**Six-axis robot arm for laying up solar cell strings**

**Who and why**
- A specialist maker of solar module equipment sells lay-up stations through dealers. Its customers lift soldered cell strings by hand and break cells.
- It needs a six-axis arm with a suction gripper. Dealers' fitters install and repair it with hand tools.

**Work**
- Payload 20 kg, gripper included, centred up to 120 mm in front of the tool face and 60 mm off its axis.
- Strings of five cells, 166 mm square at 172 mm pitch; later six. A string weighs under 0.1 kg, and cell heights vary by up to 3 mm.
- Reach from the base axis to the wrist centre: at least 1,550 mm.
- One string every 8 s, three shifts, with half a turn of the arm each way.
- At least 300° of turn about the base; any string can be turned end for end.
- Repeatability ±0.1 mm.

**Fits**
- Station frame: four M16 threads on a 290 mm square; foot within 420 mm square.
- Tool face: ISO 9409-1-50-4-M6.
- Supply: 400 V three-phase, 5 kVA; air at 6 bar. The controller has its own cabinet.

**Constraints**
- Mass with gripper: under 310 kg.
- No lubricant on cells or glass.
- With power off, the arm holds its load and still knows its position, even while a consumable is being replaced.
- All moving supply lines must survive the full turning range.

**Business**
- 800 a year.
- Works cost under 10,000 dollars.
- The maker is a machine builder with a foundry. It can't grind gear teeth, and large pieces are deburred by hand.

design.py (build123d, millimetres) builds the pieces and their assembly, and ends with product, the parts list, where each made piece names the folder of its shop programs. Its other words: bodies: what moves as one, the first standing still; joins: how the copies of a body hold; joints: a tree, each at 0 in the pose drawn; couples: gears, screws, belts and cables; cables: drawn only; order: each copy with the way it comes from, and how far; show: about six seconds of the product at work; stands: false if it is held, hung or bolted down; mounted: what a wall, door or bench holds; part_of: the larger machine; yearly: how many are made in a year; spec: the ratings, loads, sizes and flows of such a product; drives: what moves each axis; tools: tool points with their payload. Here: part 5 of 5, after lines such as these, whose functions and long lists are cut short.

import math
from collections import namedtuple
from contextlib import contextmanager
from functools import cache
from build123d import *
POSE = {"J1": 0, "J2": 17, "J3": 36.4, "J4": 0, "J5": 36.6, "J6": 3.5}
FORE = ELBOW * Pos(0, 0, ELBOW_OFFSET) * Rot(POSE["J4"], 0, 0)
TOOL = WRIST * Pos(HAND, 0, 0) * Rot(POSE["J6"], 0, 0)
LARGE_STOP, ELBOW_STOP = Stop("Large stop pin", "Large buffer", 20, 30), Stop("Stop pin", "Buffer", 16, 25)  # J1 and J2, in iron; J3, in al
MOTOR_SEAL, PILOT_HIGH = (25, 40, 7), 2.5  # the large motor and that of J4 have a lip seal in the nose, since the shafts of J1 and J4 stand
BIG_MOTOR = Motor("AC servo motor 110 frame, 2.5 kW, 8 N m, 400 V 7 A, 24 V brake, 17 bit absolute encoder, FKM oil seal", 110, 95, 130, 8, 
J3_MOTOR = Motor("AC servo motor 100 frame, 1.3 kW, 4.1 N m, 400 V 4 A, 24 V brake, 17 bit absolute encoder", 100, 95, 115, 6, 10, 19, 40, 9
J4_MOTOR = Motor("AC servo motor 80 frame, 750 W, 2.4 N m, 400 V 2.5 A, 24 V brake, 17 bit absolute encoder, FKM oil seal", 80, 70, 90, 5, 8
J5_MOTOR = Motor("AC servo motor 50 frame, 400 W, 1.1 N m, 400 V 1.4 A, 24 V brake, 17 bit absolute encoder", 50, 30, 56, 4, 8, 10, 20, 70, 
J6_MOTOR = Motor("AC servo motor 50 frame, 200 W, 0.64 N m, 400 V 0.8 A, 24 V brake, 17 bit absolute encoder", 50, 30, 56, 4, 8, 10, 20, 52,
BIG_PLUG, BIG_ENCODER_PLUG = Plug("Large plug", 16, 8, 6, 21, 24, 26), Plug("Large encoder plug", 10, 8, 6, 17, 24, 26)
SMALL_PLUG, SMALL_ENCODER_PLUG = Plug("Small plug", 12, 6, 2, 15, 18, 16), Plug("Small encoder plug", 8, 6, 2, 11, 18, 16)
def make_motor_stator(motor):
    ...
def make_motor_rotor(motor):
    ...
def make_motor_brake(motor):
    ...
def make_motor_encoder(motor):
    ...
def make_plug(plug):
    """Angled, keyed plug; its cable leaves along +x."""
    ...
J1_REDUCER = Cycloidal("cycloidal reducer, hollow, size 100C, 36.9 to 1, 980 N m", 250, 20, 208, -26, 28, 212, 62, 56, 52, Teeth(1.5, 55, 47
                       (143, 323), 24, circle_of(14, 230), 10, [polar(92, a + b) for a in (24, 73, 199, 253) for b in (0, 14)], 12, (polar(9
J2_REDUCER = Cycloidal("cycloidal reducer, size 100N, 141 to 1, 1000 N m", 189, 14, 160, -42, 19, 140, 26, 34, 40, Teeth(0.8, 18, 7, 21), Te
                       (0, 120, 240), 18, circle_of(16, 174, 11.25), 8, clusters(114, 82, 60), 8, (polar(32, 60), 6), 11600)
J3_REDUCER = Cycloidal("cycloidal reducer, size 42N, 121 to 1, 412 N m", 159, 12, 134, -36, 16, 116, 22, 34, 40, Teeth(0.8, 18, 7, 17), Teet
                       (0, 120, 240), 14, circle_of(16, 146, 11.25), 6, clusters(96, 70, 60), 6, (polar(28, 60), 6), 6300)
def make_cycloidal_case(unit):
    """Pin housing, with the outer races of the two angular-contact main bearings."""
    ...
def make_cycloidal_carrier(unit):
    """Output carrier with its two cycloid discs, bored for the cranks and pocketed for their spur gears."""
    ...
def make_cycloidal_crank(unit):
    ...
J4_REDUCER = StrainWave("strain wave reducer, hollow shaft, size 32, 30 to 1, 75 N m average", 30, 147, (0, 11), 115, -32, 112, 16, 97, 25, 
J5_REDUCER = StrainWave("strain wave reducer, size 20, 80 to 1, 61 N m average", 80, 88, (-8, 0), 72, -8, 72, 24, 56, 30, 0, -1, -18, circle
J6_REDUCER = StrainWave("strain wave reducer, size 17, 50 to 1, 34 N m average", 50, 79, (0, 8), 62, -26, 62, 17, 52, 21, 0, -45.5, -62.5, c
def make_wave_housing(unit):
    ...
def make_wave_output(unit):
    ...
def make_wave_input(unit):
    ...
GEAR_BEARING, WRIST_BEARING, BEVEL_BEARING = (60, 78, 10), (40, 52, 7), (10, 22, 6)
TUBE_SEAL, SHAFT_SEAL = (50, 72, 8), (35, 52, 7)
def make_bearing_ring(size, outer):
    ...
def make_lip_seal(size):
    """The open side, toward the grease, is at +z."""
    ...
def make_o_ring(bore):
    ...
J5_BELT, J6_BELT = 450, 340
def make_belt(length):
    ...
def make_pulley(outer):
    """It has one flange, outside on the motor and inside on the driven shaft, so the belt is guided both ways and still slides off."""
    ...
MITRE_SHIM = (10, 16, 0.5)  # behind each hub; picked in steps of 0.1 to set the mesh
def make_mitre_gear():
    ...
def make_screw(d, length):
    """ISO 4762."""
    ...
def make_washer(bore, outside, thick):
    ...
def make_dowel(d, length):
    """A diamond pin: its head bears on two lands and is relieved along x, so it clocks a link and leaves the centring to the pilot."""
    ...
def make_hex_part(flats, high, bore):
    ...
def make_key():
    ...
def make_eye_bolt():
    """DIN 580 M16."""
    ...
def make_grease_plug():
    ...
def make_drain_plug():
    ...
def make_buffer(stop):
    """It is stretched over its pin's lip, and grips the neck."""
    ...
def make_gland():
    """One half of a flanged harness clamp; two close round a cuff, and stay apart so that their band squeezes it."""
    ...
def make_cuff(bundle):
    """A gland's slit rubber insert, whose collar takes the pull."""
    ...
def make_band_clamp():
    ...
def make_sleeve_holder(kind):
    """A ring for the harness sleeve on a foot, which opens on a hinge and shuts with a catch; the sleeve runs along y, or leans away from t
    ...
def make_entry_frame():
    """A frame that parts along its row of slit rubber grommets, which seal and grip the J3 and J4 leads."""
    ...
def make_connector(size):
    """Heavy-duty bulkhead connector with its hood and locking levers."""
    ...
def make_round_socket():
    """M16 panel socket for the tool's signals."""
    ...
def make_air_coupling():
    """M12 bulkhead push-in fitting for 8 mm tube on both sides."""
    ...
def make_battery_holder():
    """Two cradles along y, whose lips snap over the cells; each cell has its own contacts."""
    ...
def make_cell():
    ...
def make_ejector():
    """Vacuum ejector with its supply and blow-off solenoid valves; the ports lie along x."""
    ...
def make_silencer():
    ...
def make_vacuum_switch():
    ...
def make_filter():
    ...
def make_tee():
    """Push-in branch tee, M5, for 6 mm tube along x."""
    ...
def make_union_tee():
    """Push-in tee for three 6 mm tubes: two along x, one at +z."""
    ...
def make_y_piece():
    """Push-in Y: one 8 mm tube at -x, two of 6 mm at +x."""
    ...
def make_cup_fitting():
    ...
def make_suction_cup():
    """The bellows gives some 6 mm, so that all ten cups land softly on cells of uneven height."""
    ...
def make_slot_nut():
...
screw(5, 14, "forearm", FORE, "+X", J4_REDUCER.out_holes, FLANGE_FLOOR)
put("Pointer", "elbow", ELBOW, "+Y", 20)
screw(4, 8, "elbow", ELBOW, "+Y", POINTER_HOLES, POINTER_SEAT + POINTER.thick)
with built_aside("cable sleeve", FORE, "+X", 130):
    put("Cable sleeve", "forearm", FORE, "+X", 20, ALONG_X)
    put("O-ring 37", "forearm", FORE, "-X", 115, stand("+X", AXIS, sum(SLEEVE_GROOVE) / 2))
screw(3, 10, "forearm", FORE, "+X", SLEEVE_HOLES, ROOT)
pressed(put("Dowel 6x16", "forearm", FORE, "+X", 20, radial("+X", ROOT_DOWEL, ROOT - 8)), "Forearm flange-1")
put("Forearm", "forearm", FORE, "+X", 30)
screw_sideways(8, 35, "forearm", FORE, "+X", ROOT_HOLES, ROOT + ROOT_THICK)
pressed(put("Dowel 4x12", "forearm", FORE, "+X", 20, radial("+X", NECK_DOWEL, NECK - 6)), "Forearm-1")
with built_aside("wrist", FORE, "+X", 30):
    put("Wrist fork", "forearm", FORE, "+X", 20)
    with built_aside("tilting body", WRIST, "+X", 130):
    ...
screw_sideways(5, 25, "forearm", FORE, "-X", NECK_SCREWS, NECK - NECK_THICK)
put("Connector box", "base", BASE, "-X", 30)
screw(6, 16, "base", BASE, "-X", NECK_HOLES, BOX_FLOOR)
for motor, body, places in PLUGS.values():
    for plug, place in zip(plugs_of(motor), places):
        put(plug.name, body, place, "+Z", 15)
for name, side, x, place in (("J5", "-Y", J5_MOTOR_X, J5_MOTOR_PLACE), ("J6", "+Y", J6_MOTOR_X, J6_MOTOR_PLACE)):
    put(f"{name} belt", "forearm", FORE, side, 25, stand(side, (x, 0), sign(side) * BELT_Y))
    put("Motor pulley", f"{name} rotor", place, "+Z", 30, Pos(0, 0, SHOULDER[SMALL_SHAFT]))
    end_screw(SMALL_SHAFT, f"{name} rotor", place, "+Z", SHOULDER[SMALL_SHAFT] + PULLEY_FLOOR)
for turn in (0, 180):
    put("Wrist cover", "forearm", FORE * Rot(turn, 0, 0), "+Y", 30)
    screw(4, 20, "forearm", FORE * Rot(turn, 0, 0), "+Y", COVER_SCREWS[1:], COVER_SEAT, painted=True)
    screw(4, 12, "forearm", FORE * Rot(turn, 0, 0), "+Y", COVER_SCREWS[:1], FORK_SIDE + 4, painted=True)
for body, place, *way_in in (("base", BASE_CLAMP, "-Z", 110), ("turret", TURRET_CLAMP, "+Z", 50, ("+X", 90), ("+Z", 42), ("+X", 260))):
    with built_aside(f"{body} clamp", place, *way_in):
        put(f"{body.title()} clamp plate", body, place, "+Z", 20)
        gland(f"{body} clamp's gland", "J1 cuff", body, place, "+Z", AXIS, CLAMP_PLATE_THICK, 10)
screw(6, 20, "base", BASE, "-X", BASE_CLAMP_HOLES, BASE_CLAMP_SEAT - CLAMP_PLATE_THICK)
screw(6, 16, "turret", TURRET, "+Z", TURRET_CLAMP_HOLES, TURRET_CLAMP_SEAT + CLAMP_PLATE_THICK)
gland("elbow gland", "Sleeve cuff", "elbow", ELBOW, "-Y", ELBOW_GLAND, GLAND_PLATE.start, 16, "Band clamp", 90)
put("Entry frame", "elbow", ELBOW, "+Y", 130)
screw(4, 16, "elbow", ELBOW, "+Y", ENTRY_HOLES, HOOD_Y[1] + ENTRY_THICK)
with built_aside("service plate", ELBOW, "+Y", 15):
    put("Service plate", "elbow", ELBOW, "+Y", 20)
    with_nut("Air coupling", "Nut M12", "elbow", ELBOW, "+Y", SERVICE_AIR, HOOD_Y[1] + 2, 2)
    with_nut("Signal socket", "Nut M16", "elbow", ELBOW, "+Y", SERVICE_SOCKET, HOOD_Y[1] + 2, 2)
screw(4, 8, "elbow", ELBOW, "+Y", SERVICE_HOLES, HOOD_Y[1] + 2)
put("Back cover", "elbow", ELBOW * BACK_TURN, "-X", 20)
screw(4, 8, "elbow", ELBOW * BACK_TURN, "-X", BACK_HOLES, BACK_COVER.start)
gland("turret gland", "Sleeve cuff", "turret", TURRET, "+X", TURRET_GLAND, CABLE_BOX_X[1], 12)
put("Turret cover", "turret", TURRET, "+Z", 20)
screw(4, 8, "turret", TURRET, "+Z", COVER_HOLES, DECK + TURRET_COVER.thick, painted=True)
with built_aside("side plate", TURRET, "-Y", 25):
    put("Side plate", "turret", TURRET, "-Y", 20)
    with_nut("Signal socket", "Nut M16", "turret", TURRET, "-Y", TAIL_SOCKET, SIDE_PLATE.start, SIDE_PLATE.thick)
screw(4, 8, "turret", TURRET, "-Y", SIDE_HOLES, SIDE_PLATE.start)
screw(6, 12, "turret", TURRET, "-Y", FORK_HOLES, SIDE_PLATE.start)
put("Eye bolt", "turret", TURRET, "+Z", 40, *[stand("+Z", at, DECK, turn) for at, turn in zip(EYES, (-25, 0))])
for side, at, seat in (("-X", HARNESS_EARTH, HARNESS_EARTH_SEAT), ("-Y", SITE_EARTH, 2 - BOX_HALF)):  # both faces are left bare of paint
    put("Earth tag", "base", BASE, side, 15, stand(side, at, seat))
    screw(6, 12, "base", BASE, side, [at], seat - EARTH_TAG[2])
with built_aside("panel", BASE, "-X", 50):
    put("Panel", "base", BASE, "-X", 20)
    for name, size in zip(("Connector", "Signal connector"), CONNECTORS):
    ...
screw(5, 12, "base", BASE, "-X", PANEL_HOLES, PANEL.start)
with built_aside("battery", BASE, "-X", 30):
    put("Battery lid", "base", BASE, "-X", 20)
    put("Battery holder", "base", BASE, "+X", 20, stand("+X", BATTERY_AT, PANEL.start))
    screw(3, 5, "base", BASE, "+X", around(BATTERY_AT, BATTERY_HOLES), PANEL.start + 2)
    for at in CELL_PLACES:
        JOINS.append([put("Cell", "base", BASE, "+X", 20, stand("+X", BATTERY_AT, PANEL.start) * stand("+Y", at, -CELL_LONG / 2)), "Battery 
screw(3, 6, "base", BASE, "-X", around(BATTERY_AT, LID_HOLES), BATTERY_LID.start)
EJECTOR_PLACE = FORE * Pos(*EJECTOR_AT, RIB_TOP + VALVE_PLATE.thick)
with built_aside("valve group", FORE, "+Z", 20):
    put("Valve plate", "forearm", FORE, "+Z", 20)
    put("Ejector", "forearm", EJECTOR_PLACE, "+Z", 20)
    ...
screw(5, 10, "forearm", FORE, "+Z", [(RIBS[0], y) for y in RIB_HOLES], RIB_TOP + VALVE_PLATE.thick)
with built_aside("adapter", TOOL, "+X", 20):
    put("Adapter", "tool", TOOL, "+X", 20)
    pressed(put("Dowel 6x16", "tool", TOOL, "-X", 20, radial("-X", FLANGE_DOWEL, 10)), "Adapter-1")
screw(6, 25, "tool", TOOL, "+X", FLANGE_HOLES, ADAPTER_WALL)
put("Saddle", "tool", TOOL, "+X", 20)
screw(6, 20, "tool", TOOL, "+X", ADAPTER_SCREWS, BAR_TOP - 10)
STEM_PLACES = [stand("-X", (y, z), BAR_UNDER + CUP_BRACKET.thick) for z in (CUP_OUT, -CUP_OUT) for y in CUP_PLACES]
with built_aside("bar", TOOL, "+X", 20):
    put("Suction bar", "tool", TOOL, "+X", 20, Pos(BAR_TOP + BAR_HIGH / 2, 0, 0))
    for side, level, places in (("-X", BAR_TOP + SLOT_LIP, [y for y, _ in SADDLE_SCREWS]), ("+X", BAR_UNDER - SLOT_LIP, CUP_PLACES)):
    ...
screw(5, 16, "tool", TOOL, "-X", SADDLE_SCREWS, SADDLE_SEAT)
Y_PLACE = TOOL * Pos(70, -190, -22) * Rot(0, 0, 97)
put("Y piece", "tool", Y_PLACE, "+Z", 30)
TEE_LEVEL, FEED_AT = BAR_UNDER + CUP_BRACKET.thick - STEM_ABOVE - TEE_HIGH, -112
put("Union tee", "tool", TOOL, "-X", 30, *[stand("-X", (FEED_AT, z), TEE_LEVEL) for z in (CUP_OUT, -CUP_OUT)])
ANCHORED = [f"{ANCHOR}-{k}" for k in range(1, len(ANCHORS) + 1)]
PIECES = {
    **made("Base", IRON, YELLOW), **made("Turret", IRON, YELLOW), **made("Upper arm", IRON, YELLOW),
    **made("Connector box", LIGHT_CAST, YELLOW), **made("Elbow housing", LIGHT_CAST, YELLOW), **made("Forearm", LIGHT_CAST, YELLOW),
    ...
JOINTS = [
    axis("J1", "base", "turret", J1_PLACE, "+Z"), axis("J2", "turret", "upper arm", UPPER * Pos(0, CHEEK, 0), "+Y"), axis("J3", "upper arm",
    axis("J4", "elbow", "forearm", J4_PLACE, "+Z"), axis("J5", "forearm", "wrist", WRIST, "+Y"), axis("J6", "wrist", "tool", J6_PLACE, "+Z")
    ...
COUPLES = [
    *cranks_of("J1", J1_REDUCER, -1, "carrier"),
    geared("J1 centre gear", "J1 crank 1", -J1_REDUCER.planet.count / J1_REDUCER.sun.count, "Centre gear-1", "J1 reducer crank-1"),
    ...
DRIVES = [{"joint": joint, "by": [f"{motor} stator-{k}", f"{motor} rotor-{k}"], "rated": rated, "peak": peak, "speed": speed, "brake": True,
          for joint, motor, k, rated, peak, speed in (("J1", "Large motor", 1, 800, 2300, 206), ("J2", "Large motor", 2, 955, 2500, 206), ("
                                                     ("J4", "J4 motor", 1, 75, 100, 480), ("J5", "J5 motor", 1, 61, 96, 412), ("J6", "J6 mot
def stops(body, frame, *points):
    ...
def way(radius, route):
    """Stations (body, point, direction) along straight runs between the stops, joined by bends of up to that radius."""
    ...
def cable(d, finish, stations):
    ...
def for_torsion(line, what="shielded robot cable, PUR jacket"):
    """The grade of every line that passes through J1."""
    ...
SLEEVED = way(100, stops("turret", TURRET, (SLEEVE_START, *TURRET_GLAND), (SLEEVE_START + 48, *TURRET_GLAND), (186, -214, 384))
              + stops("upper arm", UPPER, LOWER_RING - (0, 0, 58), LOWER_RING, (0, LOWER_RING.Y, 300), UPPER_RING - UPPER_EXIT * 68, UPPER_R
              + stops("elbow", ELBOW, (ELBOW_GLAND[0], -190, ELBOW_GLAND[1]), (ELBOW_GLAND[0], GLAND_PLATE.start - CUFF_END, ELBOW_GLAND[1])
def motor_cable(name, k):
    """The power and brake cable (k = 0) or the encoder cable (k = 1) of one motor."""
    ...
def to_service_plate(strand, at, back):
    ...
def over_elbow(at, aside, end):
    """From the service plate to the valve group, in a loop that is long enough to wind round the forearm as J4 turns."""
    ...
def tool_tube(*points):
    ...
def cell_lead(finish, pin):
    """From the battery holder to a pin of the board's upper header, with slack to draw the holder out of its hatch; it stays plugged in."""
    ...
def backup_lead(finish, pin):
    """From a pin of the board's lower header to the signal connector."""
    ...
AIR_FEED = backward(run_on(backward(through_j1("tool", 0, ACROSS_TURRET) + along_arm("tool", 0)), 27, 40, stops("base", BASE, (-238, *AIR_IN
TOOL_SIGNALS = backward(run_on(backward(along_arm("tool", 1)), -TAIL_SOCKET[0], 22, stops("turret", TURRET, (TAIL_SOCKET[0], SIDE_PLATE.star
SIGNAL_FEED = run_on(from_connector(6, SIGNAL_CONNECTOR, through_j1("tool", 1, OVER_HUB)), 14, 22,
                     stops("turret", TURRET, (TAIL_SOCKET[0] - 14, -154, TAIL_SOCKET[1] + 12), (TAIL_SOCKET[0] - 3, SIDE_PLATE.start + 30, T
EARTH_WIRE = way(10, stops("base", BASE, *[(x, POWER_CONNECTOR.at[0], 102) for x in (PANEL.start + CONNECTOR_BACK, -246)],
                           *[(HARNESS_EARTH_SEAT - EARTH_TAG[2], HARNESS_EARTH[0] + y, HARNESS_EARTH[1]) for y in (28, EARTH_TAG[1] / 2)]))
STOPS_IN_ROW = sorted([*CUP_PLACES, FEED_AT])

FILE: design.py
# Supply, from the controller's cabinet through the two connectors on the base:
#   400 V three-phase, 5 kVA, behind a 16 A breaker -> six servo drivers -> orange cables, each with its motor's earth core: J1, J2 7 A (20 A peak, 1.5 mm2, two pins a phase), J3 4 A (12 A, 1 mm2), J4 2.5 A (7.5 A, 0.75 mm2), J5 1.4 A, J6 0.8 A (0.5 mm2)
#   24 V 5 A -> six brake outputs -> a pair in each orange cable: 0.8 A on J1 and J2, 0.6 A on J3, 0.4 A on J4, 0.3 A on J5 and J6
#   5 V 1.2 A -> six encoder inputs -> green cables, 0.15 A each; 3.6 V from the two cells, through the battery board, keeps their turns counted
#   24 V 1 A -> two valve outputs and the vacuum switch's input -> grey cable, looped through the socket on the turret -> service plate -> ejector and switch
#   air at 6 bar -> coupling on the base -> service plate -> ejector -> filter -> cups; the harness's earth and the site's -> a screw each on the connector box
# The stop buttons and the fence's door switch open two monitored channels in the cabinet, which take the torque off all drivers and drop all brakes.
CABLES = [
    *[for_torsion(motor_cable(name, k)) for name in POSE for k in (0, 1)],
    cable(SLEEVE_D, "light grey fabric", SLEEVED),
    for_torsion(cable(8, "blue plastic", to_service_plate(AIR_FEED, SERVICE_AIR, HOOD_Y[1] - 6)), "soft polyurethane robot air tube"),
    for_torsion(cable(5, "grey rubber", SIGNAL_FEED)),
    cable(5, "grey rubber", to_service_plate(TOOL_SIGNALS, SERVICE_SOCKET, HOOD_Y[1] - 6)),
    cable(8, "black plastic", over_elbow(SERVICE_AIR, 6, (-52, EJECTOR_PORT))),
    cable(5, "black rubber", over_elbow(SERVICE_SOCKET, -6, (-36, 60))),
    cable(3, "black rubber", way(10, stops("forearm", EJECTOR_PLACE, (15, 14, 62), (15, 26, 62), (-31, 26, 60), (-31, 4.5, 60)))),
    # This hose sets the range of J6: half a turn each way, which reverses a string; more would wind the hose up
    cable(8, "black plastic", way(160, stops("forearm", EJECTOR_PLACE, (22 + FILTER_LONG, 0, EJECTOR_PORT), (62 + FILTER_LONG, 0, EJECTOR_PORT)) + stops("forearm", FORE, (622, -72, 66), (684, -114, -66), (728, -138, -222))
                                  + stops("tool", TOOL, (20, -196, -206)) + stops("tool", Y_PLACE, (-86, 0, 0), (-16, 0, 0)))),
    *[cable(6, "black plastic", way(45, stops("tool", Y_PLACE, (16, side, 0), (46, side, 0)) + stops("tool", TOOL, (top, FEED_AT, z), (TEE_LEVEL - TEE_HALF + 6, FEED_AT, z))))
      for side, top, z in ((6, 74, CUP_OUT), (-6, 104, -CUP_OUT))],
    *[tool_tube((TEE_LEVEL, a + TEE_HALF - 6, z), (TEE_LEVEL, b - TEE_HALF + 6, z)) for z in (CUP_OUT, -CUP_OUT) for a, b in zip(STOPS_IN_ROW, STOPS_IN_ROW[1:])],
    *[tool_tube((TEE_LEVEL, y + hand * (TEE_HALF - 6), CUP_OUT), (TEE_LEVEL, y + hand * 42, CUP_OUT), (BAR_TOP - 14, y + hand * 74, 22), (BAR_TOP - 14, y + hand * 74, -22), (TEE_LEVEL, y + hand * 42, -CUP_OUT),
                (TEE_LEVEL, y + hand * (TEE_HALF - 6), -CUP_OUT)) for y, hand in ((CUP_PLACES[0], -1), (CUP_PLACES[-1], 1))],
    cell_lead("red rubber", -1), cell_lead("black rubber", 0), cell_lead("red rubber", 1), backup_lead("red rubber", -0.5), backup_lead("black rubber", 0.5),
    cable(3, "green rubber", EARTH_WIRE),
]


def placed(name, shape):
    return [place * shape for place in PLACES[name]]

if __name__ == "__main__":
    assembly = Compound(children=[
        *placed("Base", make_base()),  # Base
        *placed("Turret", make_turret()),  # Turret
        *placed("Upper arm", make_upper_arm()),  # Upper arm
        *placed("Connector box", make_connector_box()),  # Connector box
        *placed("Elbow housing", make_elbow_housing()),  # Elbow housing
        *placed("Forearm", make_forearm()),  # Forearm
        *placed("Wrist fork", make_wrist_fork()),  # Wrist fork
        *placed("Wrist cover", make_wrist_cover()),  # Wrist cover
        *placed("Tilting body", make_tilting_body()),  # Tilting body
        *placed("Cable tube", make_cable_tube()),  # Cable tube
        *placed("Centre gear", make_centre_gear()),  # Centre gear
        *placed("Centre wheel", make_centre_wheel()),  # Centre wheel
        *placed("J1 drive gear", make_j1_drive_gear()),  # J1 drive gear
        *placed("J2 input gear", make_j2_input_gear()),  # J2 input gear
        *placed("J3 input gear", make_j3_input_gear()),  # J3 input gear
        *placed("J4 drive gear", make_j4_drive_gear()),  # J4 drive gear
        *placed("J4 gear", make_j4_gear()),  # J4 gear
        *placed("Forearm flange", make_forearm_flange()),  # Forearm flange
        *placed("Cable sleeve", make_cable_sleeve()),  # Cable sleeve
        *placed("Trunnion", make_trunnion()),  # Trunnion
        *placed("Bearing cap", make_bearing_cap()),  # Bearing cap
        *placed("Bevel shaft", make_bevel_shaft()),  # Bevel shaft
        *placed("Tool flange", make_tool_flange()),  # Tool flange
        *placed("Cup stem", make_cup_stem()),  # Cup stem
        *placed("Panel", make_panel()),  # Panel
        *placed("Battery lid", make_battery_lid()),  # Battery lid
        *placed("Turret cover", make_turret_cover()),  # Turret cover
        *placed("Side plate", make_side_plate()),  # Side plate
        *placed("Back cover", make_back_cover()),  # Back cover
        *placed("Gland plate", make_gland_plate()),  # Gland plate
        *placed("Service plate", make_service_plate()),  # Service plate
        *placed("Motor plate", make_motor_plate()),  # Motor plate
        *placed("Valve plate", make_valve_plate()),  # Valve plate
        *placed("Cup bracket", make_cup_bracket()),  # Cup bracket
        *placed("Adapter", make_adapter()),  # Adapter
        *placed("Saddle", make_saddle()),  # Saddle
        *placed("Suction bar", make_suction_bar()),  # Suction bar
        *placed("Battery board", make_battery_board()),  # Battery board
        *placed("Pointer", make_pointer()),  # Pointer
        *placed("Wear ring", make_wear_ring()),  # Wear ring
        *placed("Base clamp plate", make_base_clamp_plate()),  # Base clamp plate
        *placed("Turret clamp plate", make_turret_clamp_plate()),  # Turret clamp plate
        *placed("Bottom plate", make_bottom_plate()),  # Bottom plate
        *placed("Large stop pin", make_stop_pin(LARGE_STOP)),  # Large stop pin
        *placed("Stop pin", make_stop_pin(ELBOW_STOP)),  # Stop pin
        *placed("Stop pin painted", make_stop_pin(ELBOW_STOP)),  # Stop pin painted
        *placed("Large motor stator", make_motor_stator(BIG_MOTOR)),  # Large motor stator
        *placed("Large motor rotor", make_motor_rotor(BIG_MOTOR)),  # Large motor rotor
        *placed("Large motor brake", make_motor_brake(BIG_MOTOR)),  # Large motor brake
        *placed("Large motor encoder", make_motor_encoder(BIG_MOTOR)),  # Large motor encoder
        *placed("Large motor seal", Pos(0, 0, PILOT_HIGH - MOTOR_SEAL[2]) * make_lip_seal(MOTOR_SEAL)),  # Large motor seal
        *placed("J3 motor stator", make_motor_stator(J3_MOTOR)),  # J3 motor stator
        *placed("J3 motor rotor", make_motor_rotor(J3_MOTOR)),  # J3 motor rotor
        *placed("J3 motor brake", make_motor_brake(J3_MOTOR)),  # J3 motor brake
        *placed("J3 motor encoder", make_motor_encoder(J3_MOTOR)),  # J3 motor encoder
        *placed("J4 motor stator", make_motor_stator(J4_MOTOR)),  # J4 motor stator
        *placed("J4 motor rotor", make_motor_rotor(J4_MOTOR)),  # J4 motor rotor
        *placed("J4 motor brake", make_motor_brake(J4_MOTOR)),  # J4 motor brake
        *placed("J4 motor encoder", make_motor_encoder(J4_MOTOR)),  # J4 motor encoder
        *placed("J4 motor seal", Pos(0, 0, PILOT_HIGH - MOTOR_SEAL[2]) * make_lip_seal(MOTOR_SEAL)),  # J4 motor seal
        *placed("J5 motor stator", make_motor_stator(J5_MOTOR)),  # J5 motor stator
        *placed("J5 motor rotor", make_motor_rotor(J5_MOTOR)),  # J5 motor rotor
        *placed("J5 motor brake", make_motor_brake(J5_MOTOR)),  # J5 motor brake
        *placed("J5 motor encoder", make_motor_encoder(J5_MOTOR)),  # J5 motor encoder
        *placed("J6 motor stator", make_motor_stator(J6_MOTOR)),  # J6 motor stator
        *placed("J6 motor rotor", make_motor_rotor(J6_MOTOR)),  # J6 motor rotor
        *placed("J6 motor brake", make_motor_brake(J6_MOTOR)),  # J6 motor brake
        *placed("J6 motor encoder", make_motor_encoder(J6_MOTOR)),  # J6 motor encoder
        *placed("J1 reducer case", make_cycloidal_case(J1_REDUCER)),  # J1 reducer case
        *placed("J1 reducer carrier", make_cycloidal_carrier(J1_REDUCER)),  # J1 reducer carrier
        *placed("J1 reducer crank", make_cycloidal_crank(J1_REDUCER)),  # J1 reducer crank
        *placed("J2 reducer case", make_cycloidal_case(J2_REDUCER)),  # J2 reducer case
        *placed("J2 reducer carrier", make_cycloidal_carrier(J2_REDUCER)),  # J2 reducer carrier
        *placed("J2 reducer crank", make_cycloidal_crank(J2_REDUCER)),  # J2 reducer crank
        *placed("J3 reducer case", make_cycloidal_case(J3_REDUCER)),  # J3 reducer case
        *placed("J3 reducer carrier", make_cycloidal_carrier(J3_REDUCER)),  # J3 reducer carrier
        *placed("J3 reducer crank", make_cycloidal_crank(J3_REDUCER)),  # J3 reducer crank
        *placed("J4 reducer housing", make_wave_housing(J4_REDUCER)),  # J4 reducer housing
        *placed("J4 reducer output", make_wave_output(J4_REDUCER)),  # J4 reducer output
        *placed("J4 wave generator", make_wave_input(J4_REDUCER)),  # J4 wave generator
        *placed("J5 reducer housing", make_wave_housing(J5_REDUCER)),  # J5 reducer housing
        *placed("J5 reducer output", make_wave_output(J5_REDUCER)),  # J5 reducer output
        *placed("J5 wave generator", make_wave_input(J5_REDUCER)),  # J5 wave generator
        *placed("J6 reducer housing", make_wave_housing(J6_REDUCER)),  # J6 reducer housing
        *placed("J6 reducer output", make_wave_output(J6_REDUCER)),  # J6 reducer output
        *placed("J6 wave generator", make_wave_input(J6_REDUCER)),  # J6 wave generator
        *placed("Bearing 6812 inner ring", make_bearing_ring(GEAR_BEARING, outer=False)),  # Bearing 6812 inner ring
        *placed("Bearing 6812 outer ring", make_bearing_ring(GEAR_BEARING, outer=True)),  # Bearing 6812 outer ring
        *placed("Bearing 6808 inner ring", make_bearing_ring(WRIST_BEARING, outer=False)),  # Bearing 6808 inner ring
        *placed("Bearing 6808 outer ring", make_bearing_ring(WRIST_BEARING, outer=True)),  # Bearing 6808 outer ring
        *placed("Bearing 6900 inner ring", make_bearing_ring(BEVEL_BEARING, outer=False)),  # Bearing 6900 inner ring
        *placed("Bearing 6900 outer ring", make_bearing_ring(BEVEL_BEARING, outer=True)),  # Bearing 6900 outer ring
        *placed("Lip seal 50", make_lip_seal(TUBE_SEAL)),  # Lip seal 50
        *placed("Lip seal 35", make_lip_seal(SHAFT_SEAL)),  # Lip seal 35
        *placed("O-ring 213", make_o_ring(J1_CASE_RING)),  # O-ring 213
        *placed("O-ring 204", make_o_ring(J1_HUB_RING)),  # O-ring 204
        *placed("O-ring 130", make_o_ring(J2_RING)),  # O-ring 130
        *placed("O-ring 107", make_o_ring(J3_RING)),  # O-ring 107
        *placed("O-ring 53", make_o_ring(TUBE_RING)),  # O-ring 53
        *placed("O-ring 37", make_o_ring(SLEEVE_RING)),  # O-ring 37
        *placed("J5 belt", make_belt(J5_BELT)),  # J5 belt
        *placed("J6 belt", make_belt(J6_BELT)),  # J6 belt
        *placed("Motor pulley", make_pulley(outer=True)),  # Motor pulley
        *placed("Driven pulley", make_pulley(outer=False)),  # Driven pulley
        *placed("Bearing spacer", make_washer(*BEVEL_SPACER)),  # Bearing spacer
        *placed("Mitre gear", make_mitre_gear()),  # Mitre gear
        *placed("Shim", make_washer(*MITRE_SHIM)),  # Shim
        *placed("Key", make_key()),  # Key
        *placed("Washer M8 painted", make_washer(*ROOT_WASHER)),  # Washer M8 painted
        *placed("Washer M5 painted", make_washer(*NECK_WASHER)),  # Washer M5 painted
        *placed("Washer M6", make_washer(*WASHERS[6])),  # Washer M6
        *placed("Washer M4", make_washer(*WASHERS[4])),  # Washer M4
        *placed("Sealing washer", make_washer(*SEALING_WASHER)),  # Sealing washer
        *placed("Earth tag", make_washer(*EARTH_TAG)),  # Earth tag
        *placed("Dowel 10x20", make_dowel(10, 20)),  # Dowel 10x20
        *placed("Dowel 6x16", make_dowel(6, 16)),  # Dowel 6x16
        *placed("Dowel 4x12", make_dowel(4, 12)),  # Dowel 4x12
        *placed("Nut M8", make_hex_part(13, 4, 8)),  # Nut M8
        *placed("Nut M12", make_hex_part(15, 3, 12)),  # Nut M12
        *placed("Nut M16", make_hex_part(20, 3, 16)),  # Nut M16
        *placed("Slot nut", make_slot_nut()),  # Slot nut
        *placed("Standoff", make_standoff()),  # Standoff
        *placed("Eye bolt", make_eye_bolt()),  # Eye bolt
        *placed("Grease plug", make_grease_plug()),  # Grease plug
        *placed("Drain plug", make_drain_plug()),  # Drain plug
        *placed("Large buffer", make_buffer(LARGE_STOP)),  # Large buffer
        *placed("Buffer", make_buffer(ELBOW_STOP)),  # Buffer
        *placed("Buffer painted", make_buffer(ELBOW_STOP)),  # Buffer painted
        *placed("Large plug", make_plug(BIG_PLUG)),  # Large plug
        *placed("Small plug", make_plug(SMALL_PLUG)),  # Small plug
        *placed("Large encoder plug", make_plug(BIG_ENCODER_PLUG)),  # Large encoder plug
        *placed("Small encoder plug", make_plug(SMALL_ENCODER_PLUG)),  # Small encoder plug
        *placed("Sleeve gland", make_gland()),  # Sleeve gland
        *placed("Sleeve holder", make_sleeve_holder(LOWER_HOLDER)),  # Sleeve holder
        *placed("Swivel holder", make_sleeve_holder(UPPER_HOLDER)),  # Swivel holder
        *placed("Band clamp", make_band_clamp()),  # Band clamp
        *placed("Band clamp black", make_band_clamp()),  # Band clamp black
        *placed("J1 cuff", make_cuff(J1_BUNDLE)),  # J1 cuff
        *placed("Sleeve cuff", make_cuff(ARM_BUNDLE)),  # Sleeve cuff
        *placed("Entry frame", make_entry_frame()),  # Entry frame
        *placed("Connector", make_connector(POWER_CONNECTOR)),  # Connector
        *placed("Signal connector", make_connector(SIGNAL_CONNECTOR)),  # Signal connector
        *placed("Signal socket", make_round_socket()),  # Signal socket
        *placed("Air coupling", make_air_coupling()),  # Air coupling
        *placed("Battery holder", make_battery_holder()),  # Battery holder
        *placed("Cell", make_cell()),  # Cell
        *placed("Ejector", make_ejector()),  # Ejector
        *placed("Silencer", make_silencer()),  # Silencer
        *placed("Vacuum switch", make_vacuum_switch()),  # Vacuum switch
        *placed("Vacuum filter", make_filter()),  # Vacuum filter
        *placed("Tee", make_tee()),  # Tee
        *placed("Union tee", make_union_tee()),  # Union tee
        *placed("Y piece", make_y_piece()),  # Y piece
        *placed("Cup fitting", make_cup_fitting()),  # Cup fitting
        *placed("Suction cup", make_suction_cup()),  # Suction cup
        *placed("Screw M3x5", make_screw(3, 5)),  # Screw M3x5
        *placed("Screw M3x6", make_screw(3, 6)),  # Screw M3x6
        *placed("Screw M3x10", make_screw(3, 10)),  # Screw M3x10
        *placed("Screw M3x12", make_screw(3, 12)),  # Screw M3x12
        *placed("Screw M3x14", make_screw(3, 14)),  # Screw M3x14
        *placed("Screw M3x14 painted", make_screw(3, 14)),  # Screw M3x14 painted
        *placed("Screw M4x6 painted", make_screw(4, 6)),  # Screw M4x6 painted
        *placed("Screw M4x8", make_screw(4, 8)),  # Screw M4x8
        *placed("Screw M4x8 painted", make_screw(4, 8)),  # Screw M4x8 painted
        *placed("Screw M4x10", make_screw(4, 10)),  # Screw M4x10
        *placed("Screw M4x12", make_screw(4, 12)),  # Screw M4x12
        *placed("Screw M4x12 painted", make_screw(4, 12)),  # Screw M4x12 painted
        *placed("Screw M4x16", make_screw(4, 16)),  # Screw M4x16
        *placed("Screw M4x20 painted", make_screw(4, 20)),  # Screw M4x20 painted
        *placed("Screw M4x25", make_screw(4, 25)),  # Screw M4x25
        *placed("Screw M5x10", make_screw(5, 10)),  # Screw M5x10
        *placed("Screw M5x12", make_screw(5, 12)),  # Screw M5x12
        *placed("Screw M5x14", make_screw(5, 14)),  # Screw M5x14
        *placed("Screw M5x16", make_screw(5, 16)),  # Screw M5x16
        *placed("Screw M5x20 painted", make_screw(5, 20)),  # Screw M5x20 painted
        *placed("Screw M5x25 painted", make_screw(5, 25)),  # Screw M5x25 painted
        *placed("Screw M6x12", make_screw(6, 12)),  # Screw M6x12
        *placed("Screw M6x16", make_screw(6, 16)),  # Screw M6x16
        *placed("Screw M6x20", make_screw(6, 20)),  # Screw M6x20
        *placed("Screw M6x25", make_screw(6, 25)),  # Screw M6x25
        *placed("Screw M6x25 painted", make_screw(6, 25)),  # Screw M6x25 painted
        *placed("Screw M6x30 painted", make_screw(6, 30)),  # Screw M6x30 painted
        *placed("Screw M6x65", make_screw(6, 65)),  # Screw M6x65
        *placed("Screw M6x65 painted", make_screw(6, 65)),  # Screw M6x65 painted
        *placed("Screw M6x80", make_screw(6, 80)),  # Screw M6x80
        *placed("Screw M8x25", make_screw(8, 25)),  # Screw M8x25
        *placed("Screw M8x30 painted", make_screw(8, 30)),  # Screw M8x30 painted
        *placed("Screw M8x35 painted", make_screw(8, 35)),  # Screw M8x35 painted
        *placed("Screw M10x40", make_screw(10, 40)),  # Screw M10x40
        *placed("Screw M12x55", make_screw(12, 55)),  # Screw M12x55
        *placed("Screw M16x25", make_screw(16, 25)),  # Screw M16x25
        *placed("Screw M16x50", make_screw(16, 50)),  # Screw M16x50
    ])

product = {
    "name": "Six-axis solar string lay-up robot with suction bar",
    "yearly": 800,
    "pieces": PIECES, "bodies": BODIES, "joins": JOINS, "joints": JOINTS, "couples": COUPLES, "drives": DRIVES, "cables": CABLES, "order": STEPS[0],
    "tools": [{"on": "Tool flange-1", "at": [round(v, 1) for v in TOOL.position], "payload_kg": 20}],
    "stands": False, "part_of": "solar string lay-up station", "mounted": ["Base-1", *ANCHORED],
    "show": [{"move": {"J1": 95, "J2": -10, "J3": -14, "J4": 20, "J5": 24, "J6": 95}, "seconds": 1.4}, {"move": {"J1": 170, "J2": 14, "J3": -8, "J4": 0, "J5": -6, "J6": 170}, "seconds": 1.2},
             {"move": {"J2": -6, "J3": -12, "J5": 18}, "seconds": 0.7}, {"move": {"J1": 0, "J2": 8, "J3": -22, "J5": 14, "J6": -180}, "seconds": 1.8},
             {"move": {"J2": 24, "J3": -20, "J5": -4}, "seconds": 0.7}, {"move": {"J2": 0, "J3": 0, "J5": 0, "J6": 0}, "seconds": 1}],
    "spec": {"grams": 273000 + 3500,
             "volts": 400, "watts": 5000,
             "flows": [{"of": "air", "in": list((TOOL * STEM_PLACES[0] * Pos(0, 0, -STEM_BELOW - CUP_LONG + 2)).position), "out": list((TOOL * STEM_PLACES[0] * Pos(0, 0, STEM_ABOVE + TEE_HIGH)).position), "bore": 2}]},
}
